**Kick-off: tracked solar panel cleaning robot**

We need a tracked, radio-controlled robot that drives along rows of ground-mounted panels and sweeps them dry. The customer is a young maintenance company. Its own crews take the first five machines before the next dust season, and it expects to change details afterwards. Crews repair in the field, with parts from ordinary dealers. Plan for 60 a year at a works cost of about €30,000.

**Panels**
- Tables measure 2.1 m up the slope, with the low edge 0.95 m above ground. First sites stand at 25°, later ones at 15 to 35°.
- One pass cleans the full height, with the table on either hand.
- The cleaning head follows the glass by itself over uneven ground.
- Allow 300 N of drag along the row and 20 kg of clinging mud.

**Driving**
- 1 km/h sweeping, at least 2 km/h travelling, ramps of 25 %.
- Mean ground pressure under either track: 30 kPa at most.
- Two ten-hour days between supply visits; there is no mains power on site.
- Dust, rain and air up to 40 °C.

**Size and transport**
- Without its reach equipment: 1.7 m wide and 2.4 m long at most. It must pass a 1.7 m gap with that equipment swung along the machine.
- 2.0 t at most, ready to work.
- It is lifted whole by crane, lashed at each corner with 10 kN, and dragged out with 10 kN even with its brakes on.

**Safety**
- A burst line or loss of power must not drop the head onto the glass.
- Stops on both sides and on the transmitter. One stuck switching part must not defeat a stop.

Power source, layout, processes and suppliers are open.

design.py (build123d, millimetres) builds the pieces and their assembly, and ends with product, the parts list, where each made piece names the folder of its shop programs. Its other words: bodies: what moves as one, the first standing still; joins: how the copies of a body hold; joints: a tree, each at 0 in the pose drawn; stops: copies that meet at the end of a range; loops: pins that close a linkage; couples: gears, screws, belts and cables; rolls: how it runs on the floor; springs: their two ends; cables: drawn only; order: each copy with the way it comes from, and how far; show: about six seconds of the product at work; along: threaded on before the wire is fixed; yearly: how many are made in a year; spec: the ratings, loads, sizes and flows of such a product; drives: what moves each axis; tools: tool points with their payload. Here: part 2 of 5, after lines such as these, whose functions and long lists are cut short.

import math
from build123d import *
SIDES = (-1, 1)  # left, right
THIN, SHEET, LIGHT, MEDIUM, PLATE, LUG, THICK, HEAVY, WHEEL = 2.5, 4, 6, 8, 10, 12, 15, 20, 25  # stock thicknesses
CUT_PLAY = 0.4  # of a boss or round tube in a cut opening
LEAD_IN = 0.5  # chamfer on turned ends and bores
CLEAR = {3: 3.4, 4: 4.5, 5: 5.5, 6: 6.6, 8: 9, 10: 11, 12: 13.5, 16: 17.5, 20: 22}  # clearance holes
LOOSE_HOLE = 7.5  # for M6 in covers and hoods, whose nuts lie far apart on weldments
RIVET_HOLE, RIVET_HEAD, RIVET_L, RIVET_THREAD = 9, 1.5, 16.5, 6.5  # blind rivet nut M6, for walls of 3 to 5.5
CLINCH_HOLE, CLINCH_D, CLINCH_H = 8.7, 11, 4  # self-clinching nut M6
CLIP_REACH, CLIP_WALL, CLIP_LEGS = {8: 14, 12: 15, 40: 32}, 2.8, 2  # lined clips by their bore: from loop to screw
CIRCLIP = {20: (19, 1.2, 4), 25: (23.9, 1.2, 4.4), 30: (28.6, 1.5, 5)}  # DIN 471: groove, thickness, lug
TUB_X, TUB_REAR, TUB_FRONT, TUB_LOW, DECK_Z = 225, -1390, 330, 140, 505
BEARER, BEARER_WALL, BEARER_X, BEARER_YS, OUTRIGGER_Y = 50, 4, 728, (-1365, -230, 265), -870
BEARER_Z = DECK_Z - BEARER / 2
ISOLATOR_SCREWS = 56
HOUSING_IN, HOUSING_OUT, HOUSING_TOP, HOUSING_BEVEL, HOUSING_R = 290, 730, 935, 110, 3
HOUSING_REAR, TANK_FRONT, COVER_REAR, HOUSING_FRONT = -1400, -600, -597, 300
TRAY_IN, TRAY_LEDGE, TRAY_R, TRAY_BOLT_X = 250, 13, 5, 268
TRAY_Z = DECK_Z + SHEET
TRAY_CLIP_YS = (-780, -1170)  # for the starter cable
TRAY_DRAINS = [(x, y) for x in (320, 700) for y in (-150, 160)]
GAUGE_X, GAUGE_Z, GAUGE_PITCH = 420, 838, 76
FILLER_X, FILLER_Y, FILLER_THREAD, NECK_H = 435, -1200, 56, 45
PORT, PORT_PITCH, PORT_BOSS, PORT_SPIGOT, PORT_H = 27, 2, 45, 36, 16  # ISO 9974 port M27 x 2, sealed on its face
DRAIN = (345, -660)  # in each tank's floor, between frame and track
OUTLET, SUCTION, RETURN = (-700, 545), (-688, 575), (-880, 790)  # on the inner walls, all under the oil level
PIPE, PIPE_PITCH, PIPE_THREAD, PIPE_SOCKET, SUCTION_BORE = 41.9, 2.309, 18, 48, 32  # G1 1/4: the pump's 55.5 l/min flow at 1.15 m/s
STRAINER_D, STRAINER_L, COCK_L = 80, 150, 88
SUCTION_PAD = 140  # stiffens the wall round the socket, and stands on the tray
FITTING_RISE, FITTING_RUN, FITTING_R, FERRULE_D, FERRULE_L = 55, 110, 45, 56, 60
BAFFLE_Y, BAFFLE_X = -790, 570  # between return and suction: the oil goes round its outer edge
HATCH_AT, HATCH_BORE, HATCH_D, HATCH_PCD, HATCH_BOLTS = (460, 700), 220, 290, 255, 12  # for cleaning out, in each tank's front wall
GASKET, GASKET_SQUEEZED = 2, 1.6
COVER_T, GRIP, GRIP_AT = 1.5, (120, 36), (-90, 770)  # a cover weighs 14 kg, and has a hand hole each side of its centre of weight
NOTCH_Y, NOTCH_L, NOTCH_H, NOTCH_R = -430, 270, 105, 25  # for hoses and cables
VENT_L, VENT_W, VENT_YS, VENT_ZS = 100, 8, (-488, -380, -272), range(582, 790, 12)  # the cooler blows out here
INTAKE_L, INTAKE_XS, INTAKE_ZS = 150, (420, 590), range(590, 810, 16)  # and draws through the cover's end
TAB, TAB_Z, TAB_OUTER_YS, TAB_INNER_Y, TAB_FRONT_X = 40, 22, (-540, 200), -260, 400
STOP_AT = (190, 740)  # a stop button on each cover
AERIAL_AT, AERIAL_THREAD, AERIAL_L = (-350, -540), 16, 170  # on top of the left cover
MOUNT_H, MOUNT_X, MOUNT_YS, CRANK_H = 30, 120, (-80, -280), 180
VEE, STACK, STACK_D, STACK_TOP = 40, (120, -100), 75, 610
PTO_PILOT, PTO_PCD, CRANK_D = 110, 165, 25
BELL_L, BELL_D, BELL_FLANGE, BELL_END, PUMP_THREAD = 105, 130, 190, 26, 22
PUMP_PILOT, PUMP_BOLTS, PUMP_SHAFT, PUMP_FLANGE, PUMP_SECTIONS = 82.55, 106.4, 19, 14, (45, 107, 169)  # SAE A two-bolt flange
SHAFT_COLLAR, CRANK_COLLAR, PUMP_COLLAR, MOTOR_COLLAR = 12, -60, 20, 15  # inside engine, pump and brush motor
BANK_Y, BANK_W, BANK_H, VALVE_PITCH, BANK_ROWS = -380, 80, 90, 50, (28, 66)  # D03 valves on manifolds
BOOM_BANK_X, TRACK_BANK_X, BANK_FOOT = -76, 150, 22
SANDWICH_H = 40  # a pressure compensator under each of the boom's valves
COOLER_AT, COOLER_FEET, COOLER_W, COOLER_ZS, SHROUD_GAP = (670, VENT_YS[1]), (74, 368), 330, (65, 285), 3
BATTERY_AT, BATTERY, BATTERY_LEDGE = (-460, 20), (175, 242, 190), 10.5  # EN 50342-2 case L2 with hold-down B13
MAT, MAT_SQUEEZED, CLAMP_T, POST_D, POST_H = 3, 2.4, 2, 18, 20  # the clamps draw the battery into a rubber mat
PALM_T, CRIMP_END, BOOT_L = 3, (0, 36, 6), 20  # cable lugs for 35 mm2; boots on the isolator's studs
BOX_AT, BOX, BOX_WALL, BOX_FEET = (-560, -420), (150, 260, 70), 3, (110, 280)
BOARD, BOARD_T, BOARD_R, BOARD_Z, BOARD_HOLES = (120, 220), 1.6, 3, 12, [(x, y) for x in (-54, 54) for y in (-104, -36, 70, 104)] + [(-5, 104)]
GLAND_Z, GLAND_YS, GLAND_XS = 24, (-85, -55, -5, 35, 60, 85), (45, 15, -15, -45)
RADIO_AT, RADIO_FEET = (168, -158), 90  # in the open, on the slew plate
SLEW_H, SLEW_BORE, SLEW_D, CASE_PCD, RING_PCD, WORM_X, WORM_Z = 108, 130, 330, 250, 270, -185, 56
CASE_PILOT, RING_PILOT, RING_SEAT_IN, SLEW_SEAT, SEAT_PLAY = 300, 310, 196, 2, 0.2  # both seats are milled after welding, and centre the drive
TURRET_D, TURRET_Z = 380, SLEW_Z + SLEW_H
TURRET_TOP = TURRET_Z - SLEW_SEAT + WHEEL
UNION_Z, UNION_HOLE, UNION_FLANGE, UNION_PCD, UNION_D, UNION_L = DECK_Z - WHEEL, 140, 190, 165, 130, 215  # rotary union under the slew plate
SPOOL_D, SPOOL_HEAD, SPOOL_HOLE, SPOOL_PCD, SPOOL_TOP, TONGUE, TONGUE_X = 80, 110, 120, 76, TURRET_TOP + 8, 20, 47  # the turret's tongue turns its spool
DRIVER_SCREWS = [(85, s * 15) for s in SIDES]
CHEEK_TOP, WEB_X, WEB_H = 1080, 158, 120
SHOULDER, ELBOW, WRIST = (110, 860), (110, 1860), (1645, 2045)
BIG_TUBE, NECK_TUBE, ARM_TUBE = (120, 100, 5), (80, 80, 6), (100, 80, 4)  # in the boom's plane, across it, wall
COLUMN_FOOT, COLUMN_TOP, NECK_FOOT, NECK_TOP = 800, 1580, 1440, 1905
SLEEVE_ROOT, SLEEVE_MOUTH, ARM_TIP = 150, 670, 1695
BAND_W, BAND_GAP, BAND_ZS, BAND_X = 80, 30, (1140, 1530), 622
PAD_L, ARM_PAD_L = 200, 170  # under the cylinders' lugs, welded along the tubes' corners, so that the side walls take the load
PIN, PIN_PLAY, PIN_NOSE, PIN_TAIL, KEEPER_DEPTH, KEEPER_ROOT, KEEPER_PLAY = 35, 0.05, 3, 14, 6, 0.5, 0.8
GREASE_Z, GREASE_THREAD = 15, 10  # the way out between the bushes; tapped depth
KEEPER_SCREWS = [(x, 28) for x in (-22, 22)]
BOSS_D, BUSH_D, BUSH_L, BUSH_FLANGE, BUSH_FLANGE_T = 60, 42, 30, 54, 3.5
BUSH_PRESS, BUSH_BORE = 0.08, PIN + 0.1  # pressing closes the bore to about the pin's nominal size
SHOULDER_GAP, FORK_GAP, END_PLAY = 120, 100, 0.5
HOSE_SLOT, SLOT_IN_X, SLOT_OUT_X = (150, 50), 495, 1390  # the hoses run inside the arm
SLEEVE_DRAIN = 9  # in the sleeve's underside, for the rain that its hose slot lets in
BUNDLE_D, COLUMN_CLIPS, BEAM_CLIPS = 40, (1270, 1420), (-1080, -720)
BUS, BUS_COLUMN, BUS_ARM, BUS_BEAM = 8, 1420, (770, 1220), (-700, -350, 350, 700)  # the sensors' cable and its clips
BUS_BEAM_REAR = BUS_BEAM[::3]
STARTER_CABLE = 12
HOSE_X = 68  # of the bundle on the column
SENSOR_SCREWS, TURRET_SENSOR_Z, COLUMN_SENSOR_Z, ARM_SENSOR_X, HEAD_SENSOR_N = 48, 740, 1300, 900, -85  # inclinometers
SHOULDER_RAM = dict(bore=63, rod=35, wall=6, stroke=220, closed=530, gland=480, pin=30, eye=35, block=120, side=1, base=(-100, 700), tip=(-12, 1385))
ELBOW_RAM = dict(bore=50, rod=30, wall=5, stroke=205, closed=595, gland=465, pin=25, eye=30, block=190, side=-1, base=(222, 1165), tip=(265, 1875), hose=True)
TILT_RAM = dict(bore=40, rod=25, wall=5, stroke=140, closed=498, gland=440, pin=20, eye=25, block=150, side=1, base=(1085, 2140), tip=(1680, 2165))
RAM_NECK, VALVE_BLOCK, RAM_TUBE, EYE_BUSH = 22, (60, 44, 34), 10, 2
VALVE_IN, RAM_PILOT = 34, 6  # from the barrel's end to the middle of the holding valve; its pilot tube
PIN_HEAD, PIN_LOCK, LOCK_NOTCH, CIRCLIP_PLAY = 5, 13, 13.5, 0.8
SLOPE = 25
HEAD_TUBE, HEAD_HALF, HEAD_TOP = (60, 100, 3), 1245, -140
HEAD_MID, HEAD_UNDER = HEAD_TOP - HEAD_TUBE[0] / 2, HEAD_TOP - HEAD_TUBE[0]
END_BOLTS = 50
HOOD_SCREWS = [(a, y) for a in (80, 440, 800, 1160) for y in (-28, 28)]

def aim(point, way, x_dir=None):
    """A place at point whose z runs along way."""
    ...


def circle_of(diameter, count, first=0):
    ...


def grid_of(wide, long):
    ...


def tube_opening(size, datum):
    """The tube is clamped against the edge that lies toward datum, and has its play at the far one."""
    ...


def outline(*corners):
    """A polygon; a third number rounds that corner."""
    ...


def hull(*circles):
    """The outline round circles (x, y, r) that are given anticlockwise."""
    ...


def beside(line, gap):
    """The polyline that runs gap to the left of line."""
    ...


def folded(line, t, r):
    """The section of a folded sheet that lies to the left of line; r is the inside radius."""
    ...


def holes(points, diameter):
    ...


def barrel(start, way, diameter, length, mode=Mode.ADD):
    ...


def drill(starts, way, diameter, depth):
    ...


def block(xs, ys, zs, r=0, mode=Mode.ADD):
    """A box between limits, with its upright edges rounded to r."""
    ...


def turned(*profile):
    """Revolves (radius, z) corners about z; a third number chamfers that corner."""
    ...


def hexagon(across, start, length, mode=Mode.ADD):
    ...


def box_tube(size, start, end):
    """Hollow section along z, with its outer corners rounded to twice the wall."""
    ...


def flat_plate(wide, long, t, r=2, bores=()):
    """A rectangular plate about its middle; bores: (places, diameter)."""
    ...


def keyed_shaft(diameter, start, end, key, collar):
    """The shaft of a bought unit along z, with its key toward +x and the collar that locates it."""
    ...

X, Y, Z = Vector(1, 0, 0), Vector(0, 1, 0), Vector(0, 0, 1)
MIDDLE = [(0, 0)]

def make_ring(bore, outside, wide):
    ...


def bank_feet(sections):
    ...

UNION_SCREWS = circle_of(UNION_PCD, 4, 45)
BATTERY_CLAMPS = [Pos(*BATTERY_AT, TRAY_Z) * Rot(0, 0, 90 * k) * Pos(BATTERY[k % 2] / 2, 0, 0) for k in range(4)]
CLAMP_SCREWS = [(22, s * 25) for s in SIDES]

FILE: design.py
BAY_SCREWS = {
    -1: [(BOX_AT[0] + x, BOX_AT[1] + y) for x, y in grid_of(*BOX_FEET)] + [tuple((clamp * Pos(*p)).position)[:2] for clamp in BATTERY_CLAMPS
            for p in CLAMP_SCREWS]
    + [(-TRAY_BOLT_X, y) for y in TRAY_CLIP_YS],
    1: [(COOLER_AT[0] + x, COOLER_AT[1] + y) for x, y in grid_of(*COOLER_FEET)],
}
TRAY_YS = sorted((*BEARER_YS, OUTRIGGER_Y))


def make_tray(side):
    skirt, low = BEARER_X + PLATE, DECK_Z - BEARER
    rear, front = HOUSING_REAR - TRAY_LEDGE + SHEET, HOUSING_FRONT + TRAY_LEDGE - SHEET
    line = [(side * TRAY_IN, DECK_Z), (side * skirt, DECK_Z), (side * skirt, low)][::side]
    with BuildPart() as tray:
        extrude(Plane.XZ.offset(-rear - TRAY_R) * folded(line, SHEET, TRAY_R), amount=front - rear - 2 * TRAY_R, dir=Y)
        ends = folded([(rear, low), (rear, DECK_Z), (front, DECK_Z), (front, low)], SHEET, TRAY_R)
        extrude(Plane.YZ.offset(side * (HOUSING_IN - 5)) * ends, amount=HOUSING_OUT - HOUSING_IN + 5, dir=side * X)
        drill([(side * TRAY_BOLT_X, y, DECK_Z) for y in TRAY_YS], Z, CLEAR[10], SHEET)
        drill([(side * skirt, y, BEARER_Z) for y in TRAY_YS], side * X, CLEAR[10], SHEET)
        drill([(*p, DECK_Z) for p in BAY_SCREWS[side]], Z, CLINCH_HOLE, SHEET)
        drill([(side * x, y, DECK_Z) for x, y in TRAY_DRAINS], Z, 12, SHEET)
        drill([(side * DRAIN[0], DRAIN[1], DECK_Z)], Z, PORT_SPIGOT + CUT_PLAY, SHEET)
    return tray.part


def make_left_tray():
    return make_tray(-1)


def make_right_tray():
    return make_tray(1)


def housing_line(side):
    """The outside of a housing in (x, z), with the metal to the left."""
    return [(side * x, z) for x, z in ((HOUSING_OUT, TRAY_Z), (HOUSING_OUT, HOUSING_TOP - HOUSING_BEVEL), (HOUSING_OUT - HOUSING_BEVEL, HOUSING_TOP),
                                       (HOUSING_IN, HOUSING_TOP), (HOUSING_IN, TRAY_Z))][::side]


def housing_shell(side, rear, front, t):
    extrude(Plane.XZ.offset(-rear) * folded(housing_line(side), t, HOUSING_R), amount=front - rear, dir=Y)


TANK_PORTS = {-1: OUTLET, 1: RETURN}


def make_tank_shell(side):  # diesel on the left, hydraulic oil on the right
    with BuildPart() as shell:
        housing_shell(side, HOUSING_REAR, TANK_FRONT, THIN)
        drill([(side * FILLER_X, FILLER_Y, HOUSING_TOP)], -Z, FILLER_THREAD - 6, THIN)
        drill([(side * HOUSING_IN, *TANK_PORTS[side])], side * X, PORT_SPIGOT + CUT_PLAY, THIN)
        if side > 0:
            drill([(HOUSING_IN, *SUCTION)], X, PIPE_SOCKET + CUT_PLAY, THIN)
    return shell.part


def make_fuel_tank_shell():
    return make_tank_shell(-1)


def make_oil_tank_shell():
    return make_tank_shell(1)


def make_cover(side):
    with BuildPart() as cover:
        housing_shell(side, COVER_REAR, HOUSING_FRONT, COVER_T)
        with BuildSketch(Plane.YZ.offset(side * HOUSING_IN)):
            with Locations((NOTCH_Y, TRAY_Z)):
                RectangleRounded(NOTCH_L, 2 * NOTCH_H, NOTCH_R)
            with Locations(GRIP_AT):
                SlotOverall(*GRIP)
            with Locations((TAB_INNER_Y, TRAY_Z + TAB_Z)):
                Circle(LOOSE_HOLE / 2)
        extrude(amount=side * COVER_T, mode=Mode.SUBTRACT)
        with BuildSketch(Plane.YZ.offset(side * HOUSING_OUT)):
            with Locations([(y, z) for y in VENT_YS for z in VENT_ZS]):
                SlotOverall(VENT_L, VENT_W)
            with Locations(GRIP_AT):
                SlotOverall(*GRIP)
            with Locations([(y, TRAY_Z + TAB_Z) for y in TAB_OUTER_YS]):
                Circle(LOOSE_HOLE / 2)
            with Locations(STOP_AT):
                Circle(22.3 / 2)  # 22 mm operator, IEC 60947-5-1
        extrude(amount=-side * COVER_T, mode=Mode.SUBTRACT)
        if side < 0:
            drill([(*AERIAL_AT, HOUSING_TOP)], -Z, AERIAL_THREAD + 0.3, COVER_T)
    return cover.part


def make_left_cover():
    return make_cover(-1)


def make_right_cover():
    return make_cover(1)


def make_housing_wall(t, bores, slots=()):  # for the right housing; the left takes it turned over
    first, *corners, last = beside(housing_line(1), t)
    with BuildPart() as wall:
        with BuildSketch():
            add(outline(first, *((*c, HOUSING_R) for c in corners), last))
            holes(*bores)
            if slots:
                with Locations(slots):
                    SlotOverall(INTAKE_L, VENT_W, mode=Mode.SUBTRACT)
        extrude(amount=t)
    return wall.part


GAUGE_BOLTS = [(GAUGE_X, GAUGE_Z + s * GAUGE_PITCH / 2) for s in SIDES]


def make_tank_rear():
    return make_housing_wall(THIN, (GAUGE_BOLTS, CLEAR[10]))


def make_tank_front():
    return make_housing_wall(THIN, ([HATCH_AT], HATCH_BORE))


def make_tank_baffle():  # open at its outer side from floor to roof, so that the whole tank drains and can be flushed
    inner, top = HOUSING_IN + THIN, HOUSING_TOP - THIN
    with BuildPart() as baffle:
        extrude(outline((inner, TRAY_Z), (BAFFLE_X, TRAY_Z), (BAFFLE_X, top), (inner, top, HOUSING_R)), amount=THIN)
    return baffle.part


HATCH_HOLES = circle_of(HATCH_PCD, HATCH_BOLTS, 15)


def make_hatch_disc(t, hole, bore=0):
    with BuildPart() as disc:
        with BuildSketch():
            Circle(HATCH_D / 2)
            holes(HATCH_HOLES, hole)
            if bore:
                holes(MIDDLE, bore)
        extrude(amount=t)
    return disc.part


def make_hatch_ring():  # the tank's wall closes its tapped holes from behind
    return make_hatch_disc(LUG, 8, HATCH_BORE)


def make_hatch_gasket():
    return make_hatch_disc(GASKET, CLEAR[8], HATCH_BORE)


def make_hatch_lid():
    return make_hatch_disc(SHEET, CLEAR[8])


def make_cover_end():
    return make_housing_wall(COVER_T, ([(TAB_FRONT_X, TRAY_Z + TAB_Z)], LOOSE_HOLE), [(x, z) for x in INTAKE_XS for z in INTAKE_ZS])


def make_cover_tab():
    return flat_plate(TAB, TAB, LIGHT, bores=[([(0, TAB_Z - TAB / 2)], 6)])


def make_gauge_pad():
    return flat_plate(30, GAUGE_PITCH + 34, PLATE, 5, [([(0, s * GAUGE_PITCH / 2) for s in SIDES], 10)])


def make_tank_boss():
    with BuildPart() as boss:
        turned((PORT / 2, -THIN), (PORT_SPIGOT / 2, -THIN, LEAD_IN), (PORT_SPIGOT / 2, 0), (PORT_BOSS / 2, 0), (PORT_BOSS / 2, PORT_H, 1), (PORT / 2, PORT_H))
    return boss.part


def make_level_gauge():
    with BuildPart() as gauge:
        with BuildSketch():
            SlotCenterToCenter(GAUGE_PITCH, 24, rotation=90)
            holes([(0, s * GAUGE_PITCH / 2) for s in SIDES], 10.4)
        extrude(amount=14)
        with BuildSketch(Plane.XY.offset(14)):
            SlotOverall(GAUGE_PITCH - 24, 10, rotation=90)  # the sight glass
        extrude(amount=-2, mode=Mode.SUBTRACT)
    return gauge.part


def make_filler_neck():
    r = FILLER_THREAD / 2
    with BuildPart() as neck:
        turned((r - 3, 0), (r + 2, 0), (r + 2, NECK_H - 20), (r, NECK_H - 20), (r, NECK_H, 1), (r - 3, NECK_H))
    return neck.part


def make_filler_cap():  # its seal lies on z = 0
    with BuildPart() as cap:
        turned((FILLER_THREAD / 2, -16), (38, -16), (38, 12, 5), (0, 14), (0, 0), (FILLER_THREAD / 2, 0))
        drill([(*p, -16) for p in circle_of(82, 10)], Z, 12, 30)
    return cap.part


def port_stem():
    """What all fittings share that screw into a tank boss, whose face is z = 0."""
    barrel((0, 0, 0), -Z, PORT, PORT_H)
    hexagon(32, 0, 10)


def make_drain_plug():
    with BuildPart() as plug:
        port_stem()
    return plug.part


def make_suction_socket():  # EN 10241, welded half way through the tank's wall
    with BuildPart() as socket:
        turned((PIPE / 2, -PIPE_SOCKET / 2), (PIPE_SOCKET / 2, -PIPE_SOCKET / 2, 0.5), (PIPE_SOCKET / 2, PIPE_SOCKET / 2, 0.5), (PIPE / 2, PIPE_SOCKET / 2))
    return socket.part


def pipe_stem():
    """What strainer and cock share, which screw into the socket's end, z = 0."""
    barrel((0, 0, 0), -Z, PIPE, PIPE_THREAD)
    hexagon(50, 0, LUG)


def make_suction_strainer():
    with BuildPart() as strainer:
        pipe_stem()
        barrel((0, 0, LUG), Z, STRAINER_D, STRAINER_L)
        drill([(0, 0, -PIPE_THREAD)], Z, SUCTION_BORE, PIPE_THREAD + LUG + MEDIUM)
        drill([(0, 0, LUG + MEDIUM)], Z, STRAINER_D - MEDIUM, STRAINER_L - 2 * MEDIUM)
        with Locations((0, 0, LUG + STRAINER_L / 2)):
            with PolarLocations(STRAINER_D / 2, 8):
                Box(20, 20, STRAINER_L - 2 * MEDIUM, mode=Mode.SUBTRACT)
    return strainer.part


def make_suction_cock():  # y points up; its ball is drawn open
    with BuildPart() as cock:
        pipe_stem()
        turned((0, LUG), (31, LUG, 5), (31, 58, 5), (0, 58))
        hexagon(50, 58, PLATE)
        barrel((0, 0, 58), Z, PIPE, COCK_L - 58)
        barrel((0, 0, 35), Y, 18, 48)
        block((-11, 11), (48, 52), (24, 150))  # lever
        drill([(0, 0, -PIPE_THREAD)], Z, SUCTION_BORE, PIPE_THREAD + COCK_L)
    return cock.part


def make_suction_elbow():  # its seat lies on z = 0, its hose leaves along x
    with BuildPart() as elbow:
        with BuildLine():
            FilletPolyline((0, 0, 0), (0, 0, FITTING_RISE), (FITTING_RUN, 0, FITTING_RISE), radius=FITTING_R)
        with BuildSketch():
            Circle(19)
            holes(MIDDLE, SUCTION_BORE)
        sweep()
        hexagon(50, -PIPE_THREAD, PIPE_THREAD + MEDIUM)  # swivel nut
        barrel((FITTING_RUN, 0, FITTING_RISE), -X, FERRULE_D, FERRULE_L)
        drill([(FITTING_RUN, 0, FITTING_RISE)], -X, SUCTION_BORE, FERRULE_L)
        drill([(0, 0, 0)], Z, SUCTION_BORE, MEDIUM)
        drill([(0, 0, 0)], -Z, PIPE, PIPE_THREAD)
    return elbow.part


def make_suction_pad():
    return flat_plate(SUCTION_PAD, 2 * (SUCTION[1] - TRAY_Z), LIGHT, 15, [(MIDDLE, PIPE_SOCKET + CUT_PLAY)])


def make_fuel_cock():  # feed and leak-off tails point along x
    with BuildPart() as cock:
        port_stem()
        block((-12, 12), (-16, 16), (10, 34), 4)
        for s in SIDES:
            barrel((12, s * 9, 22), X, 9, 18)
        drill([(0, s * 9, -PORT_H) for s in SIDES], Z, 6, PORT_H + 25)
        drill([(0, s * 9, 22) for s in SIDES], X, 6, 30)
    return cock.part


def make_return_filter():  # y points up, the inlet along -x
    with BuildPart() as unit:
        port_stem()
        block((-38, 38), (-25, 28), (10, 88), 8)
        barrel((0, -25, 50), -Y, 76, 135)
        barrel((-38, 0, 50), -X, 28, 18)
        barrel((0, 28, 50), Y, 26, 14)  # clogging indicator
    return unit.part


# ---------------------------------------------------------------- engine, pump and valves
BANKS_OF_VEE = [Rot(0, s * VEE, 0) * Pos(0, -170 + s * 15, 0) for s in SIDES]
STARTER = (-178, -150, -20)
FUEL_INLETS = [(-168, -40, 70 + s * 9) for s in SIDES]
LOOM_SOCKET = (-110, -5, 110)
ENGINE_EARTHS = [(s * 65, -40, 130) for s in SIDES]


def make_engine_block():  # the origin lies in the power take-off's face, on the crankshaft
    with BuildPart() as engine:
        block((-145, 145), (-310, -20), (-CRANK_H, 130), 25)
        barrel((0, -20, 0), Y, BELL_FLANGE + 10, 20)
        barrel((0, 0, 0), Y, PTO_PILOT - 0.05, 4)
        for bank in BANKS_OF_VEE:
            with Locations(bank):
                Box(96, 96, 300, align=(Align.CENTER, Align.CENTER, Align.MIN))
                with Locations([(0, 0, z) for z in range(175, 300, 15)]):
                    Box(130, 135, 5)  # cooling fins
        with BuildSketch(Plane.XZ.offset(310)):  # blower housing, with a duct to each cylinder
            add(hull((0, 0, 165), (165, 175, 55), (-165, 175, 55)))
        extrude(amount=80)
        fillet(engine.faces().sort_by(Axis.Y)[0].edges(), 20)
        barrel((0, -390, 0), -Y, 220, 18)
        with BuildSketch(Plane.XZ.offset(408)):  # the blower's screen
            with PolarLocations(66, 20):
                SlotOverall(66, 8)
        extrude(amount=-10, mode=Mode.SUBTRACT)
        block((-45, 45), (-360, -200), (130, 265), 15)  # intake
        barrel(STARTER, -Y, 72, 160)
        barrel((STARTER[0], STARTER[1], STARTER[2] + 15), Y, 16, 14)  # its terminal
        barrel((145, -230, -90), X, 76, 62)  # oil filter
        block((-180, -140), (-95, -50), (45, 95), 6)  # lift pump and stop solenoid
        for inlet in FUEL_INLETS:
            barrel(inlet, -Y, 9, 12)
        barrel(LOOM_SOCKET, -Y, 24, 20)
        barrel((0, -100, 130), Z, 60, 120)  # foot of the exhaust manifold
        drill([(0, 4, 0)], -Y, CRANK_D + 0.1, 300)
        drill([(0, CRANK_COLLAR - 0.1, 0)], Y, CRANK_D + 15, SHAFT_COLLAR + 0.2)
        drill([(x, 0, z) for x, z in circle_of(PTO_PCD, 4, 45)], -Y, 10, 24)
        drill([(s * MOUNT_X, y, -CRANK_H) for s in SIDES for y in MOUNT_YS], Z, 10, 32)
        drill(ENGINE_EARTHS, -Z, 8, 18)
    return engine.part


def make_rocker_cover():
    with BuildPart() as cover:
        block((-50, 50), (-58, 58), (0, 32), 16)
        fillet(cover.edges().group_by(Axis.Z)[-1], 10)
        for y in (-24, 0, 24):
            block((-30, 30), (y - 3, y + 3), (32, 35))
    return cover.part


def make_air_cleaner():
    with BuildPart() as cleaner:
        with BuildSketch():
            SlotOverall(230, 170)
        extrude(amount=70)
        fillet(cleaner.edges().group_by(Axis.Z)[-1], 28)
        barrel((0, 0, 70), Z, 36, 14)
        barrel((0, -80, 30), -Y, 50, 25)
        drill([(0, -105, 30)], Y, 42, 18)
    return cleaner.part


def make_silencer():  # with its manifold, in the engine's coordinates
    x, y = STACK
    with BuildPart() as silencer:
        with BuildLine():
            FilletPolyline((0, y, 250), (0, y, 320), (x, y, 320), (x, y, 385), radius=40)
        with BuildSketch(Plane.XY.offset(250)):
            with Locations((0, y)):
                Circle(20)
        sweep()
        barrel((x, y, 380), Z, STACK_D, STACK_TOP - 380)
        chamfer(silencer.edges().group_by(Axis.Z)[-1], 8)
        drill([(x, y, STACK_TOP)], -Z, 36, 60)
    return silencer.part


def make_crankshaft():  # along z, from the power take-off's face
    with BuildPart() as crank:
        keyed_shaft(CRANK_D, -295, 42, (10, 40), CRANK_COLLAR)
    return crank.part


def make_mount_plate():
    with BuildPart() as plate:
        turned((0, -28), (5, -28, 0.6), (5, 0), (25, 0), (25, 2.5), (0, 2.5))
    return plate.part


def make_mount_rubber():
    with BuildPart() as rubber:
        barrel((0, 0, 2.5), Z, 49, MOUNT_H - 5)
    return rubber.part


def make_bell_housing():
    with BuildPart() as bell:
        turned((PTO_PILOT / 2, 0, 1), (BELL_FLANGE / 2, 0, 1), (BELL_FLANGE / 2, LUG, 1), (BELL_D / 2, LUG), (BELL_D / 2, BELL_L, 1),
               (PUMP_PILOT / 2, BELL_L, 1), (PUMP_PILOT / 2, BELL_L - BELL_END), (PTO_PILOT / 2, BELL_L - BELL_END - 14))
        drill([(*p, 0) for p in circle_of(PTO_PCD, 4, 45)], Z, CLEAR[10], LUG)
        drill([(*p, BELL_L) for p in circle_of(PUMP_BOLTS, 2)], -Z, 10, PUMP_THREAD)
    return bell.part


PUMP_INLET = Vector(0, 92, PUMP_SECTIONS[1])  # the end of a flanged G1 1/4 stub


def make_pump_body():  # z runs forward from the flange, y up
    with BuildPart() as pump:
        with BuildSketch():
            add(hull((PUMP_BOLTS / 2, 0, 12), (0, 0, 48), (-PUMP_BOLTS / 2, 0, 12), (0, 0, 48)))
            holes(circle_of(PUMP_BOLTS, 2), CLEAR[10])
        extrude(amount=PUMP_FLANGE)
        barrel((0, 0, 0), -Z, PUMP_PILOT - 0.05, 6)
        block((-38, 38), (-46, 46), (PUMP_FLANGE, 212), 18)
        for z in PUMP_SECTIONS:
            block((-42, 42), (-50, 50), (z - 26, z + 26), 20)
            barrel((0, -66, z), Y, 24, 18)
        block((-30, 30), (50, 62), (PUMP_INLET.Z - 26, PUMP_INLET.Z + 26))
        barrel((0, 62, PUMP_INLET.Z), Y, 48, PLATE)
        barrel(PUMP_INLET, -Y, PIPE, PUMP_INLET.Y - 62)
        drill([PUMP_INLET], -Y, SUCTION_BORE, 60)
        drill([(0, 0, -6)], Z, PUMP_SHAFT + 0.1, 190)
        drill([(0, 0, PUMP_COLLAR - 0.1)], Z, PUMP_SHAFT + 15, SHAFT_COLLAR + 0.2)
    return pump.part


def make_pump_shaft():
    with BuildPart() as shaft:
        keyed_shaft(PUMP_SHAFT, -42, 183, (-40, -12), PUMP_COLLAR)
    return shaft.part


def bank_xs(sections):
    return [VALVE_PITCH * (k - (sections - 1) / 2) for k in range(sections)]


def make_valve_bank(sections, front_ports, rear_ports, compensators, sandwich=0):
    """A manifold with a relief valve and a bypass compensator for each pump section, one double-solenoid valve for each drive,
    and a wiring rail with one plug. Valves that share a pump section each stand on a sandwich plate with a compensator of their own."""
    half, deck = VALVE_PITCH * sections / 2, BANK_H + sandwich
    with BuildPart() as bank:
        block((-half, half), (-BANK_W / 2, BANK_W / 2), (0, BANK_H), 3)
        block((-half - BANK_FOOT, half + BANK_FOOT), (-BANK_W / 2, BANK_W / 2), (0, MEDIUM), 6)
        for x in bank_xs(sections):
            if sandwich:
                block((x - 23, x + 23), (-45, 45), (BANK_H, deck), 2)
                barrel((x, -65, BANK_H + sandwich / 2), Y, 27, 130)  # spool and spring caps
            block((x - 22, x + 22), (-36, 36), (deck, deck + 50), 4)
            barrel((x, -40, deck + 26), Y, 30, 80)
            for s in SIDES:
                barrel((x, s * 38, deck + 26), s * Y, 44, 50)  # coils
                barrel((x, s * 88, deck + 26), s * Y, 24, 12)
        block((-half + 12, half - 12), (-28, 28), (deck + 50, deck + 78), 6)
        barrel((0, 0, deck + 78), Z, 22, 14)
        for ports, s in ((front_ports, 1), (rear_ports, -1)):
            for x, z in ports:
                barrel((x, s * BANK_W / 2, z), s * Y, 19, 8)
        for x, s in compensators:
            barrel((x, s * BANK_W / 2, BANK_H / 2), s * Y, 30, 35)
        drill([(*p, 0) for p in bank_feet(sections)], Z, CLEAR[8], MEDIUM)
    return bank.part


BOOM_PORTS = [(x, z) for x in bank_xs(5) for z in BANK_ROWS]  # slew, shoulder, tilt, brush, elbow
BOOM_FEED, BOOM_DRAIN = (40, BANK_ROWS[1]), (-75, BANK_ROWS[1])
TRACK_PORTS = [(x, BANK_ROWS[0]) for x in (-39, -13, 13, 39)]
TRACK_FEEDS, TRACK_DRAIN = [(-36, BANK_ROWS[1]), (0, BANK_ROWS[1])], (36, BANK_ROWS[1])


def make_boom_valves():
    return make_valve_bank(5, BOOM_PORTS, [BOOM_FEED, BOOM_DRAIN], [(-20, -1)], SANDWICH_H)


def make_track_valves():
    return make_valve_bank(2, [], TRACK_PORTS + TRACK_FEEDS + [TRACK_DRAIN], [(x, 1) for x in bank_xs(2)])


COOLER_PORTS, FAN_PLUG = [(-40, y, 42) for y in (-140, -110, -50)], (-115, 0, 175)


def make_oil_cooler():  # its shroud reaches to the cover's vents, so that no hot air comes round again
    half, (low, high), mouth = COOLER_W / 2, COOLER_ZS, HOUSING_OUT - COVER_T - SHROUD_GAP - COOLER_AT[0]
    with BuildPart() as cooler:
        block((-22, mouth), (-half - 2, half + 2), (low - 2, high + 2))
        block((22, mouth), (-half, half), (low, high), mode=Mode.SUBTRACT)
        with Locations([(22, 0, z) for z in range(low + 10, high, 10)]):
            Box(6, COOLER_W - 10, 4, mode=Mode.SUBTRACT)  # air ways of the core
        for zs in ((SHEET, low), (high, high + 25)):
            block((-25, 25), (-half - 9, half + 9), zs, 5)
        block((-47, 47), (-half - 29, half + 29), (0, SHEET), 6)
        barrel((-22, 0, FAN_PLUG[2]), -X, 215, 45)
        barrel(FAN_PLUG, X, 90, 50)
        with BuildSketch(Plane.YZ.offset(-67)):
            with Locations((0, FAN_PLUG[2])):
                with PolarLocations(76, 24):
                    SlotOverall(50, 8)
        extrude(amount=30, mode=Mode.SUBTRACT)
        for port in COOLER_PORTS:
            barrel(port, X, 26, 16)
        drill([(*p, 0) for p in grid_of(*COOLER_FEET)], Z, CLEAR[6], SHEET)
    return cooler.part


# ---------------------------------------------------------------- electrics
BATTERY_POSTS = [(55, -95), (55, 95)]


def make_battery():
    wide, long, high = BATTERY
    with BuildPart() as battery:
        block((-wide / 2, wide / 2), (-long / 2, long / 2), (0, BATTERY_LEDGE), 6)
        chamfer(battery.edges().group_by(Axis.Z)[-1], 2.5)
        block((-wide / 2 + 10, wide / 2 - 10), (-long / 2 + 10, long / 2 - 10), (0, high - 20), 6)
        block((-wide / 2 + 10, 30), (-long / 2 + 10, long / 2 - 10), (high - 20, high), 6)
        for post in BATTERY_POSTS:
            barrel((*post, high - POST_H), Z, POST_D, POST_H)
    return battery.part


def make_battery_mat():
    return flat_plate(*BATTERY[:2], MAT, 6)


def make_terminal(reach):  # with its boot; the cable leaves along y
    with BuildPart() as terminal:
        block((-14, 14), (-20, reach), (0, POST_H), 6)
        drill([(0, 0, 0)], Z, POST_D, POST_H - 2)
    return terminal.part


def make_earth_lug():  # its cable leaves along y
    with BuildPart() as lug:
        block((-8.5, 8.5), (-10, 18), (0, PALM_T), 5)
        barrel(CRIMP_END, -Y, STARTER_CABLE - 0.5, 20)
        drill([(0, 0, 0)], Z, 8.4, PALM_T)
    return lug.part


def make_battery_clamp():  # it grips the hold-down ledge, whose edge is x = 0
    top = MAT_SQUEEZED + BATTERY_LEDGE
    with BuildPart() as clamp:
        extrude(Plane.XZ * folded([(-9.5, top), (0, top), (0, 0), (34, 0)], CLAMP_T, CLAMP_T), amount=40, both=True)
        drill([(*p, 0) for p in CLAMP_SCREWS], Z, CLEAR[6], CLAMP_T)
    return clamp.part


LID_SCREWS = grid_of(BOX[0] - 16, BOX[1] - 16)
GLANDS = [aim((BOX[0] / 2, y, GLAND_Z), X) for y in GLAND_YS] + [aim((x, BOX[1] / 2, GLAND_Z), Y) for x in GLAND_XS]


def make_control_box():
    wide, long, high = BOX
    with BuildPart() as box:
        block((-wide / 2, wide / 2), (-long / 2, long / 2), (0, high), 8)
        block((-wide / 2 + BOX_WALL, wide / 2 - BOX_WALL), (-long / 2 + BOX_WALL, long / 2 - BOX_WALL), (BOX_WALL, high), 5, Mode.SUBTRACT)
        block((-wide / 2 + 10, wide / 2 - 10), (-long / 2 - 20, long / 2 + 20), (0, BOX_WALL), 6)
        for p in LID_SCREWS:
            barrel((*p, BOX_WALL), Z, 13, high - BOX_WALL)
        for p in BOARD_HOLES:
            barrel((*p, BOX_WALL), Z, 7, BOARD_Z - BOX_WALL)
        drill([(*p, high) for p in LID_SCREWS], -Z, 4, 14)
        drill([(*p, BOARD_Z) for p in BOARD_HOLES], -Z, 3, 9)
        drill([(*p, 0) for p in grid_of(*BOX_FEET)], Z, CLEAR[6], BOX_WALL)
        with Locations(GLANDS):
            Cylinder(8, 2 * BOX_WALL, mode=Mode.SUBTRACT)
    return box.part


def make_box_lid():
    return flat_plate(BOX[0], BOX[1], SHEET, 8, [(LID_SCREWS, CLEAR[4])])


def make_cable_gland():
    with BuildPart() as gland:
        turned((0, -8), (8, -8), (8, 0), (9.5, 0), (9.5, 22, 3), (0, 22))
        hexagon(19, 0, 4)
        drill([(0, 0, -8)], Z, 10, 30)
    return gland.part


def make_control_board():
    return flat_plate(*BOARD, BOARD_T, BOARD_R, [(BOARD_HOLES, 3.2)])


RADIO_SOCKET = (0, -25, 60)


def make_radio():
    with BuildPart() as radio:
        block((-35, 35), (-45, 45), (0, 45), 8)
        block((-RADIO_FEET / 2 - 9, RADIO_FEET / 2 + 9), (-12, 12), (0, SHEET), 5)
        barrel(RADIO_SOCKET, -Z, 12, 15)  # for the aerial's lead
        barrel((0, -45, GLAND_Z), -Y, 14, 14)
        drill([(s * RADIO_FEET / 2, 0, 0) for s in SIDES], Z, CLEAR[6], SHEET)
    return radio.part


def make_aerial():  # a quarter-wave whip on a stud; the panel's top is z = 0
    r = AERIAL_THREAD / 2
    with BuildPart() as aerial:
        turned((0, -14), (r, -14), (r, 0), (13, 0), (13, 6, 2), (4, 20), (2, AERIAL_L), (0, AERIAL_L))
    return aerial.part


def make_stop_button():  # the panel's front is z = 0
    with BuildPart() as button:
        turned((0, -47), (11, -47), (11, 0), (14.75, 0), (14.75, 11), (9, 11), (9, 20), (20, 20), (20, 34, 3), (0, 39))
    return button.part


ISOLATOR_PLUG, ISOLATOR_STUDS = (0, -31, 18), [(s * 11, 23, 18) for s in SIDES]


def make_isolator():  # y points up
    with BuildPart() as switch:
        block((-20, 20), (-23, 23), (0, 30), 6)
        block((-ISOLATOR_SCREWS / 2 - 8, ISOLATOR_SCREWS / 2 + 8), (-10, 10), (0, LIGHT), 4)
        barrel((0, 0, 30), Z, 26, 18)
        barrel((-55, 0, 44), X, 12, 110)  # T-handle
        for root in ISOLATOR_STUDS:
            barrel(root, Y, STARTER_CABLE, 8)
        barrel(ISOLATOR_PLUG, Y, 10, 8)  # auxiliary contact
        drill([(s * ISOLATOR_SCREWS / 2, 0, 0) for s in SIDES], Z, CLEAR[6], LIGHT)
    return switch.part


def make_stud_boot():
    r = STARTER_CABLE / 2
    with BuildPart() as boot:
        turned((r - 0.1, 0), (r + 3, 0), (r + 3, BOOT_L / 2), (r + 1, BOOT_L), (r - 0.1, BOOT_L))
    return boot.part


def make_inclinometer():  # its plugs point both ways along y
    with BuildPart() as sensor:
        block((-17, 17), (-24, 24), (0, 24), 4)
        block((-SENSOR_SCREWS / 2 - 6, SENSOR_SCREWS / 2 + 6), (-10, 10), (0, SHEET), 4)
        barrel((0, -40, 14), Y, 14, 80)
        drill([(s * SENSOR_SCREWS / 2, 0, 0) for s in SIDES], Z, CLEAR[4], SHEET)
    return sensor.part


# ---------------------------------------------------------------- slew drive and turret
SLEW_PORTS, SLEW_PLUG = [(WORM_X + s * 18, 345, WORM_Z) for s in SIDES], (WORM_X, -185, WORM_Z)


def make_slew_case():  # with worm, orbital motor and position switch
    with BuildPart() as case:
        turned((SLEW_BORE / 2, 0), (CASE_PILOT / 2, 0, LEAD_IN), (CASE_PILOT / 2, 5), (SLEW_D / 2, 20), (SLEW_D / 2, 75, 4), (100, 75), (100, SLEW_H - 4), (SLEW_BORE / 2, SLEW_H - 4))
        barrel((WORM_X, -150, WORM_Z), Y, 84, 320)
        barrel((WORM_X, 170, WORM_Z), Y, 100, 18)
        barrel((WORM_X, 188, WORM_Z), Y, 88, 142)
        barrel(SLEW_PLUG, Y, 20, 35)
        for port in SLEW_PORTS:
            barrel(port, -Y, 20, 15)
        with Locations((0, 0, 75)):
            Cylinder(SLEW_D / 2 - 9, SLEW_H, align=(Align.CENTER, Align.CENTER, Align.MIN), mode=Mode.SUBTRACT)
        turned((SLEW_BORE / 2, 75), (100, 75), (100, SLEW_H - 4), (SLEW_BORE / 2, SLEW_H - 4))
        drill([(*p, 0) for p in circle_of(CASE_PCD, 8, 22.5)], Z, 16, 30)
    return case.part

def make_slew_ring():
    with BuildPart() as ring:
        turned((100.05, 75.2), (RING_PILOT / 2, 75.2), (RING_PILOT / 2, SLEW_H, LEAD_IN), (100.05, SLEW_H))
        drill([(*p, SLEW_H) for p in circle_of(RING_PCD, 8)], -Z, 16, 29)
    return ring.part


UNION_PORTS = [(s * 15, -UNION_D / 2 - 8, z) for z in range(-190, -50, 44) for s in SIDES]  # two each for shoulder, tilt, brush and elbow
SPOOL_PORTS = [(*p, SPOOL_TOP + 8) for p in circle_of(SPOOL_PCD, 8, 22.5)]
ENCODER_H = 70
ENCODER_PLUG = (0, -58, -UNION_L - ENCODER_H / 2)


def make_union_housing():  # its flange lies under the slew plate, z = 0
    pilot, bore = (UNION_HOLE - CUT_PLAY) / 2, SPOOL_D / 2 + 0.05
    with BuildPart() as housing:
        turned((bore, -UNION_L), (UNION_D / 2, -UNION_L, 3), (UNION_D / 2, -THICK), (UNION_FLANGE / 2, -THICK, 1), (UNION_FLANGE / 2, 0), (pilot, 0), (pilot, 6, 1),
               (bore, 6))
        drill([(0, 0, -UNION_L)], Z, SPOOL_D + 15, SHAFT_COLLAR + 0.1)
        foot = -UNION_L - ENCODER_H  # slip ring and encoder, in one capsule
        turned((0, foot), (42, foot, 4), (42, -UNION_L - MEDIUM), (58, -UNION_L - MEDIUM), (58, -UNION_L), (0, -UNION_L))
        barrel(ENCODER_PLUG, Y, 14, 20)
        for port in UNION_PORTS:
            barrel(port, Y, 19, 14)
        drill([(*p, 0) for p in UNION_SCREWS], -Z, CLEAR[10], THICK)
    return housing.part


def make_union_spool():  # the slip ring's lead comes out in the middle of its head
    foot, neck = UNION_Z - UNION_L + 0.1, SPOOL_TOP - 40
    with BuildPart() as spool:
        turned((0, foot), (SPOOL_D / 2 + 7, foot), (SPOOL_D / 2 + 7, foot + SHAFT_COLLAR - 0.1), (SPOOL_D / 2, foot + SHAFT_COLLAR - 0.1), (SPOOL_D / 2, neck),
               (SPOOL_HEAD / 2, neck), (SPOOL_HEAD / 2, SPOOL_TOP, 1), (0, SPOOL_TOP))
        block((TONGUE_X - 1, SPOOL_HEAD), (-(TONGUE + CUT_PLAY) / 2, (TONGUE + CUT_PLAY) / 2), (TURRET_TOP - 4, SPOOL_TOP), mode=Mode.SUBTRACT)
        for port in SPOOL_PORTS:
            barrel(port, -Z, 19, 8)
        barrel((0, 0, SPOOL_TOP), Z, 14, 14)
    return spool.part


def make_union_driver():
    (x, y), root = DRIVER_SCREWS[1], SPOOL_HEAD / 2 + 5
    half = [(TONGUE_X, -TONGUE / 2, 1), (root, -TONGUE / 2, 3), (x - 14, -y - 12, 5), (x + 14, -y - 12, 5)]
    with BuildPart() as driver:
        with BuildSketch():
            add(outline(*half, *[(c[0], -c[1], c[2]) for c in half[::-1]]))
            holes(DRIVER_SCREWS, CLEAR[8])
        extrude(amount=LIGHT)
    return driver.part


def make_turret_plate(seat=True):
    with BuildPart() as plate:
        with BuildSketch():
            Circle(TURRET_D / 2)
            holes(MIDDLE, SPOOL_HOLE)
            holes(circle_of(RING_PCD, 8), CLEAR[16])
            holes(DRIVER_SCREWS, 8)
        extrude(amount=WHEEL)
        if seat:
            add(make_ring(RING_SEAT_IN, RING_PILOT + SEAT_PLAY, SLEW_SEAT), mode=Mode.SUBTRACT)
    return plate.part


def pin_eye(centre):
    """The bore of a boom pin and the tapped holes of its keeper."""
    holes([centre], PIN)
    holes([(centre[0] + x, centre[1] + z) for x, z in KEEPER_SCREWS], 8)


def make_turret_cheek():  # it rises past the pin to guide the column's foot
    x, z = SHOULDER
    with BuildPart() as cheek:
        with BuildSketch():
            add(outline((x - 75, TURRET_TOP), (x + 60, TURRET_TOP), (x + 72, z, 200), (x + 55, CHEEK_TOP, 35), (x - 62, CHEEK_TOP, 35), (x - 75, z, 200)))
            pin_eye(SHOULDER)
            holes([(x, TURRET_SENSOR_Z + s * SENSOR_SCREWS / 2) for s in SIDES], 4)
        extrude(amount=LUG)
    return cheek.part


def make_turret_web():
    return flat_plate(SHOULDER_GAP, WEB_H, PLATE)


def lock_reach(ram):
    return ram["pin"] / 2 + PIN_LOCK


def make_lug(ram, reach, foot, t):
    """A lug about its pin, whose foot lies reach below."""
    with BuildPart() as lug:
        with BuildSketch():
            add(hull((-foot / 2, -reach, 0), (foot / 2, -reach, 0), (0, 0, ram["pin"] + 3)))
            holes(MIDDLE, ram["pin"])
            holes([(0, -lock_reach(ram))], 8)
        extrude(amount=t)
    return lug.part


def make_turret_lug():
    return make_lug(SHOULDER_RAM, SHOULDER_RAM["base"][1] - TURRET_TOP, 80, LUG)


def make_column_lug():
    return make_lug(SHOULDER_RAM, SHOULDER[0] - BIG_TUBE[0] / 2 - PLATE - SHOULDER_RAM["tip"][0], 110, LUG)


def make_elbow_lug():
    return make_lug(ELBOW_RAM, ELBOW_RAM["base"][0] - SHOULDER[0] - BIG_TUBE[0] / 2 - PLATE, 110, LUG)


def make_arm_lug():
    return make_lug(TILT_RAM, TILT_RAM["base"][1] - WRIST[1] - ARM_TUBE[0] / 2 - LIGHT, 90, PLATE)


def flat_of(size):
    return size[1] - 4 * size[2]


def make_column_pad():
    return flat_plate(flat_of(BIG_TUBE), PAD_L, PLATE, 20)


def make_elbow_pad():  # notched round the lower band, to which it is welded too
    with BuildPart() as pad:
        with BuildSketch():
            RectangleRounded(flat_of(BIG_TUBE), PAD_L, 12)
            with Locations([(s * (BAND_GAP + 10), BAND_ZS[0] - ELBOW_RAM["base"][1] - CUT_PLAY / 2) for s in SIDES]):
                Rectangle(20 + CUT_PLAY, BAND_W + CUT_PLAY, mode=Mode.SUBTRACT)
        extrude(amount=PLATE)
    return pad.part


def make_arm_pad():
    return flat_plate(flat_of(ARM_TUBE), ARM_PAD_L, LIGHT, 20)


# ---------------------------------------------------------------- column and arm
def boss_hole(size, z):
    drill([(0, -size[1] / 2, z)], Y, BOSS_D + CUT_PLAY, size[1])


def sensor_holes(size, z, clips):
    drill([(s * SENSOR_SCREWS / 2, size[1] / 2, z) for s in SIDES], -Y, 4, size[2])
    drill([(CLIP_REACH[BUS], size[1] / 2, at) for at in clips], -Y, RIVET_HOLE, size[2])


def hose_slot(z, walls):
    for size, side in walls:
        with BuildSketch(Plane(origin=(0, side * size[1] / 2, z), x_dir=Z, z_dir=-side * Y)) as slot:
            SlotOverall(*HOSE_SLOT)
        extrude(slot.sketch, amount=size[2], mode=Mode.SUBTRACT)


def make_column_tube():
    with BuildPart() as tube:
        box_tube(BIG_TUBE, COLUMN_FOOT, COLUMN_TOP)
        boss_hole(BIG_TUBE, SHOULDER[1])
        sensor_holes(BIG_TUBE, COLUMN_SENSOR_Z, [BUS_COLUMN])
        drill([(HOSE_X + CLIP_REACH[BUNDLE_D] - SHOULDER[0], -BIG_TUBE[1] / 2, z) for z in COLUMN_CLIPS], Y, RIVET_HOLE, BIG_TUBE[2])
    return tube.part


def make_neck_tube():
    with BuildPart() as tube:
        box_tube(NECK_TUBE, NECK_FOOT, NECK_TOP)
        boss_hole(NECK_TUBE, ELBOW[1])
    return tube.part


def make_sleeve_tube():  # z runs out along the arm
    with BuildPart() as tube:
        box_tube(BIG_TUBE, SLEEVE_ROOT, SLEEVE_MOUTH)
        hose_slot(SLOT_IN_X, [(BIG_TUBE, -1)])
        drill([(BIG_TUBE[0] / 2, 0, SLOT_IN_X)], -X, SLEEVE_DRAIN, BIG_TUBE[2])
    return tube.part


def make_arm_tube():
    with BuildPart() as tube:
        box_tube(ARM_TUBE, SLEEVE_ROOT - PLATE, ARM_TIP)
        boss_hole(ARM_TUBE, WRIST[0])
        sensor_holes(ARM_TUBE, ARM_SENSOR_X, BUS_ARM)
        hose_slot(SLOT_IN_X, [(ARM_TUBE, -1)])
        hose_slot(SLOT_OUT_X, [(ARM_TUBE, s) for s in SIDES])
    return tube.part


def make_collar(inner):  # closes the large tube round a smaller one
    with BuildPart() as collar:
        with BuildSketch():
            RectangleRounded(BIG_TUBE[0], BIG_TUBE[1], 2 * BIG_TUBE[2])
            tube_opening(inner, X)
        extrude(amount=PLATE)
    return collar.part


def make_column_collar():
    return make_collar(NECK_TUBE)


def make_arm_collar():
    return make_collar(ARM_TUBE)


def make_tube_cap(size):
    return flat_plate(size[0], size[1], SHEET, 2 * size[2], [(MIDDLE, 6.6)])  # the hole vents the weld and drains


def make_neck_cap():
    return make_tube_cap(NECK_TUBE)


def make_arm_cap():
    return make_tube_cap(ARM_TUBE)


def make_band():  # half a band round the large tube, which runs along z
    x, y = BIG_TUBE[0] / 2, BIG_TUBE[1] / 2
    with BuildPart() as band:
        extrude(folded([(-x, BAND_GAP), (-x, y), (x, y), (x, BAND_GAP)], SHEET, 2 * BIG_TUBE[2]), amount=BAND_W / 2, both=True)
    return band.part


def make_gusset():
    with BuildPart() as gusset:
        with BuildSketch():
            add(hull((*ELBOW, 50), (*ELBOW_RAM["tip"], 34), (SLOT_IN_X - 80, WRIST[1] - 50, 12), (SLOT_IN_X - 140, WRIST[1] - 2, 12),
                     (SLEEVE_ROOT + 22, WRIST[1] - 2, 12)))
            pin_eye(ELBOW)
            holes([ELBOW_RAM["tip"]], ELBOW_RAM["pin"])
            holes([(ELBOW_RAM["tip"][0] - lock_reach(ELBOW_RAM), ELBOW_RAM["tip"][1])], 8)
        extrude(amount=PLATE)
    return gusset.part


def boss_length(gap):
    return gap - 2 * (BUSH_FLANGE_T + END_PLAY)


def make_boss(gap):
    end = boss_length(gap) / 2
    with BuildPart() as boss:
        turned((BUSH_D / 2, -end, 1), (BOSS_D / 2, -end, 1), (BOSS_D / 2, end, 1), (BUSH_D / 2, end, 1))
    return boss.part


def make_shoulder_boss():
    return make_boss(SHOULDER_GAP)


def make_fork_boss():
    return make_boss(FORK_GAP)


def make_bush():  # the flange's back lies on z = 0
    bore, outer = BUSH_BORE / 2, (BUSH_D + BUSH_PRESS) / 2
    with BuildPart() as bush:
        turned((bore, -BUSH_L), (outer, -BUSH_L, 1), (outer, 0), (BUSH_FLANGE / 2, 0), (BUSH_FLANGE / 2, BUSH_FLANGE_T), (bore, BUSH_FLANGE_T, 1))
    return bush.part


def make_eye_spacer(ram):  # welded inside a fork, to centre a rod's eye
    length = (FORK_GAP - ram["eye"]) / 2 - END_PLAY
    with BuildPart() as spacer:
        turned((ram["pin"] / 2, 0), (ram["pin"] / 2 + 8, 0), (ram["pin"] / 2 + 8, length, 1), (ram["pin"] / 2, length, LEAD_IN))
    return spacer.part


def make_elbow_spacer():
    return make_eye_spacer(ELBOW_RAM)


def make_tilt_spacer():
    return make_eye_spacer(TILT_RAM)


def make_boom_pin(half):
    """half: to the fork's outer faces. The keeper's slot lies at the -z end, the grease nipple at the other."""
    r, top = (PIN - PIN_PLAY) / 2, half + PIN_NOSE
    with BuildPart() as pin:
        turned((0, -half - PIN_TAIL), (r, -half - PIN_TAIL, 2), (r, top, 2), (4, top), (4, top - GREASE_THREAD), (3, top - GREASE_THREAD - 0.4),
               (3, GREASE_Z - 4), (0, GREASE_Z - 5))
        with BuildSketch(Plane.YZ):
            with Locations((PIN / 2 - KEEPER_DEPTH, -half - LIGHT / 2)):
                RectangleRounded(PIN, LIGHT + KEEPER_PLAY, KEEPER_ROOT, align=(Align.MIN, Align.CENTER))
        extrude(amount=PIN, both=True, mode=Mode.SUBTRACT)
        drill([(0, r, GREASE_Z)], -Y, 4, r)
    return pin.part


SHOULDER_HALF, FORK_HALF = SHOULDER_GAP / 2 + LUG, FORK_GAP / 2 + PLATE


def make_shoulder_pin():
    return make_boom_pin(SHOULDER_HALF)


def make_fork_pin():
    return make_boom_pin(FORK_HALF)


def make_keeper():  # DIN 15058 axle holder, about its pin
    low = PIN / 2 - KEEPER_DEPTH + 0.3
    with BuildPart() as keeper:
        with BuildSketch():
            with Locations((0, low)):
                RectangleRounded(68, 28, 4, align=(Align.CENTER, Align.MIN))
            holes(KEEPER_SCREWS, CLEAR[8])
        extrude(amount=LIGHT)
    return keeper.part


def lug_half(ram, t):
    return ram["eye"] / 2 + END_PLAY + t


def make_ram_pin(ram, half):  # its head bears on z = half, its circlip below z = -half
    r, (groove, t, _) = (ram["pin"] - PIN_PLAY) / 2, CIRCLIP[ram["pin"]]
    near, far, lock = -half - CIRCLIP_PLAY, -half - CIRCLIP_PLAY - t - 0.1, lock_reach(ram)
    with BuildPart() as pin:
        turned((0, far - 4), (r, far - 4, 1.5), (r, far), (groove / 2, far), (groove / 2, near), (r, near), (r, half), (lock + 1, half),
               (lock + 1, half + PIN_HEAD, 1), (0, half + PIN_HEAD))
        with BuildSketch(Plane.XY.offset(half)):
            SlotCenterPoint((0, -lock - LOCK_NOTCH / 2), (0, -lock), LOCK_NOTCH)
        extrude(amount=PIN_HEAD, mode=Mode.SUBTRACT)
    return pin.part


def make_shoulder_ram_pin():
    return make_ram_pin(SHOULDER_RAM, lug_half(SHOULDER_RAM, LUG))


def make_elbow_base_pin():
    return make_ram_pin(ELBOW_RAM, lug_half(ELBOW_RAM, LUG))


def make_elbow_rod_pin():
    return make_ram_pin(ELBOW_RAM, FORK_HALF)


def make_tilt_base_pin():
    return make_ram_pin(TILT_RAM, lug_half(TILT_RAM, PLATE))


def make_tilt_rod_pin():
    return make_ram_pin(TILT_RAM, FORK_HALF)


# ---------------------------------------------------------------- cylinders: the base pin lies along y, the rod points along x
def ram_eye(ram, x, way):
    barrel((x, -ram["eye"] / 2, 0), Y, 2 * ram["pin"], ram["eye"])
    block((x, x + way * (ram["pin"] + (RAM_NECK + 1 if way > 0 else 5))), (-ram["eye"] / 2, ram["eye"] / 2), (-0.8 * ram["pin"], 0.8 * ram["pin"]))
    drill([(x, -ram["eye"] / 2, 0)], Y, ram["pin"] + 2 * EYE_BUSH, ram["eye"])
    drill([(x, 0, 0)], ram["side"] * Z, 8, ram["pin"])  # for the grease nipple


def make_eye_bush(ram):
    with BuildPart() as bush:
        barrel((0, -ram["eye"] / 2, 0), Y, ram["pin"] + 2 * EYE_BUSH, ram["eye"])
        drill([(0, -ram["eye"] / 2, 0)], Y, ram["pin"] + 0.1, ram["eye"])
        drill([(0, 0, 0)], ram["side"] * Z, 4, ram["pin"])
    return bush.part


def ram_ports(ram):
    """The two hose ports on the hose block's +y face; then the tops of the barrel's base and gland ports, and the block's end."""
    r, s, (long, wide, high) = ram["bore"] / 2 + ram["wall"], ram["side"], VALVE_BLOCK
    middle, top = s * (r + high / 2), s * (r + high / 2 + RAM_TUBE)
    hoses = [(ram["block"] + k * 14, wide / 2 + 10, middle) for k in SIDES]
    return hoses, [(ram["pin"] + RAM_NECK + 14, 0, top), (ram["gland"] - 24, 0, top), (ram["block"] + long / 2 + 10, 0, middle)]


def make_barrel(ram):  # a stop tube before the gland sets the stroke
    r, s, (long, wide, high) = ram["bore"] / 2 + ram["wall"], ram["side"], VALVE_BLOCK
    back, front = ram["pin"] + RAM_NECK, ram["gland"]
    hoses, (base, gland, link) = ram_ports(ram)
    valve, unloaded = (back + VALVE_IN, gland) if ram.get("hose") else (front - VALVE_IN, base)  # the holding valve covers the loaded port
    with BuildPart() as tube:
        barrel((back, 0, 0), X, 2 * r, front - back)
        chamfer(tube.edges().filter_by(GeomType.CIRCLE), 2)
        for x in (ram["block"], valve):
            block((x - long / 2, x + long / 2), (-wide / 2, wide / 2), (s * (r - 12), s * (r + high)), 4)
        for port in hoses:
            barrel(port, -Y, 19, 10)
        barrel(unloaded, -s * Z, 22, high)
        barrel(link, -X, 19, 10)
        barrel((base[0], 0, link[2]), X, RAM_TUBE, (ram["block"] if ram.get("hose") else gland[0]) - base[0])  # steel tube
        barrel((min(valve, ram["block"]), -14, link[2]), X, RAM_PILOT, abs(valve - ram["block"]))
        drill([(back + 20, 0, 0)], X, ram["bore"], ram["stroke"] + 40)
        drill([(front, 0, 0)], -X, ram["rod"] + 0.1, front - back - 20)
        ram_eye(ram, 0, 1)
    return tube.part


def make_rod(ram):  # drawn closed
    piston = ram["pin"] + RAM_NECK + 20
    with BuildPart() as rod:
        barrel((piston, 0, 0), X, ram["bore"] - 0.1, 40)
        barrel((piston, 0, 0), X, ram["rod"], ram["closed"] - ram["pin"] - 3 - piston)
        ram_eye(ram, ram["closed"], -1)
    return rod.part


# ---------------------------------------------------------------- brush head
def on_head(point):
    """A place (x, z) of the boom as (a, n) of the head."""
    rel = Vector(point[0] - WRIST[0], point[1] - WRIST[1]).rotate(Axis.Z, -SLOPE)
    return rel.X, rel.Y


def make_head_beam():  # z runs up the slope, x points down to the brush
    half, (high, wide, wall) = HEAD_HALF - THICK, HEAD_TUBE
    with BuildPart() as beam:
        box_tube(HEAD_TUBE, -half, half)
        drill([(high / 2, y, s * a) for a, y in HOOD_SCREWS for s in SIDES], -X, RIVET_HOLE, wall)
        drill([(-high / 2, CLIP_REACH[BUNDLE_D], a) for a in BEAM_CLIPS], X, RIVET_HOLE, wall)
        drill([(0, wide / 2, a) for a in BUS_BEAM], -Y, RIVET_HOLE, wall)
        drill([(0, -wide / 2, a) for a in BUS_BEAM_REAR], Y, RIVET_HOLE, wall)
    return beam.part


def make_beam_end():
    return flat_plate(HEAD_TUBE[1], HEAD_TUBE[0], THICK, 2 * HEAD_TUBE[2], [([(s * END_BOLTS / 2, 0) for s in SIDES], 12)])


def make_head_bracket():
    with BuildPart() as bracket:
        with BuildSketch():
            add(hull((0, 0, 52), (-78, HEAD_MID - 6, 12), (88, HEAD_MID - 6, 12), (*on_head(TILT_RAM["tip"]), 30)))
            pin_eye((0, 0))
            holes([on_head(TILT_RAM["tip"])], TILT_RAM["pin"])
            holes([on_head((TILT_RAM["tip"][0], TILT_RAM["tip"][1] - lock_reach(TILT_RAM)))], 8)
            holes([(0, HEAD_SENSOR_N + s * SENSOR_SCREWS / 2) for s in SIDES], 4)
        extrude(amount=PLATE)
    return bracket.part
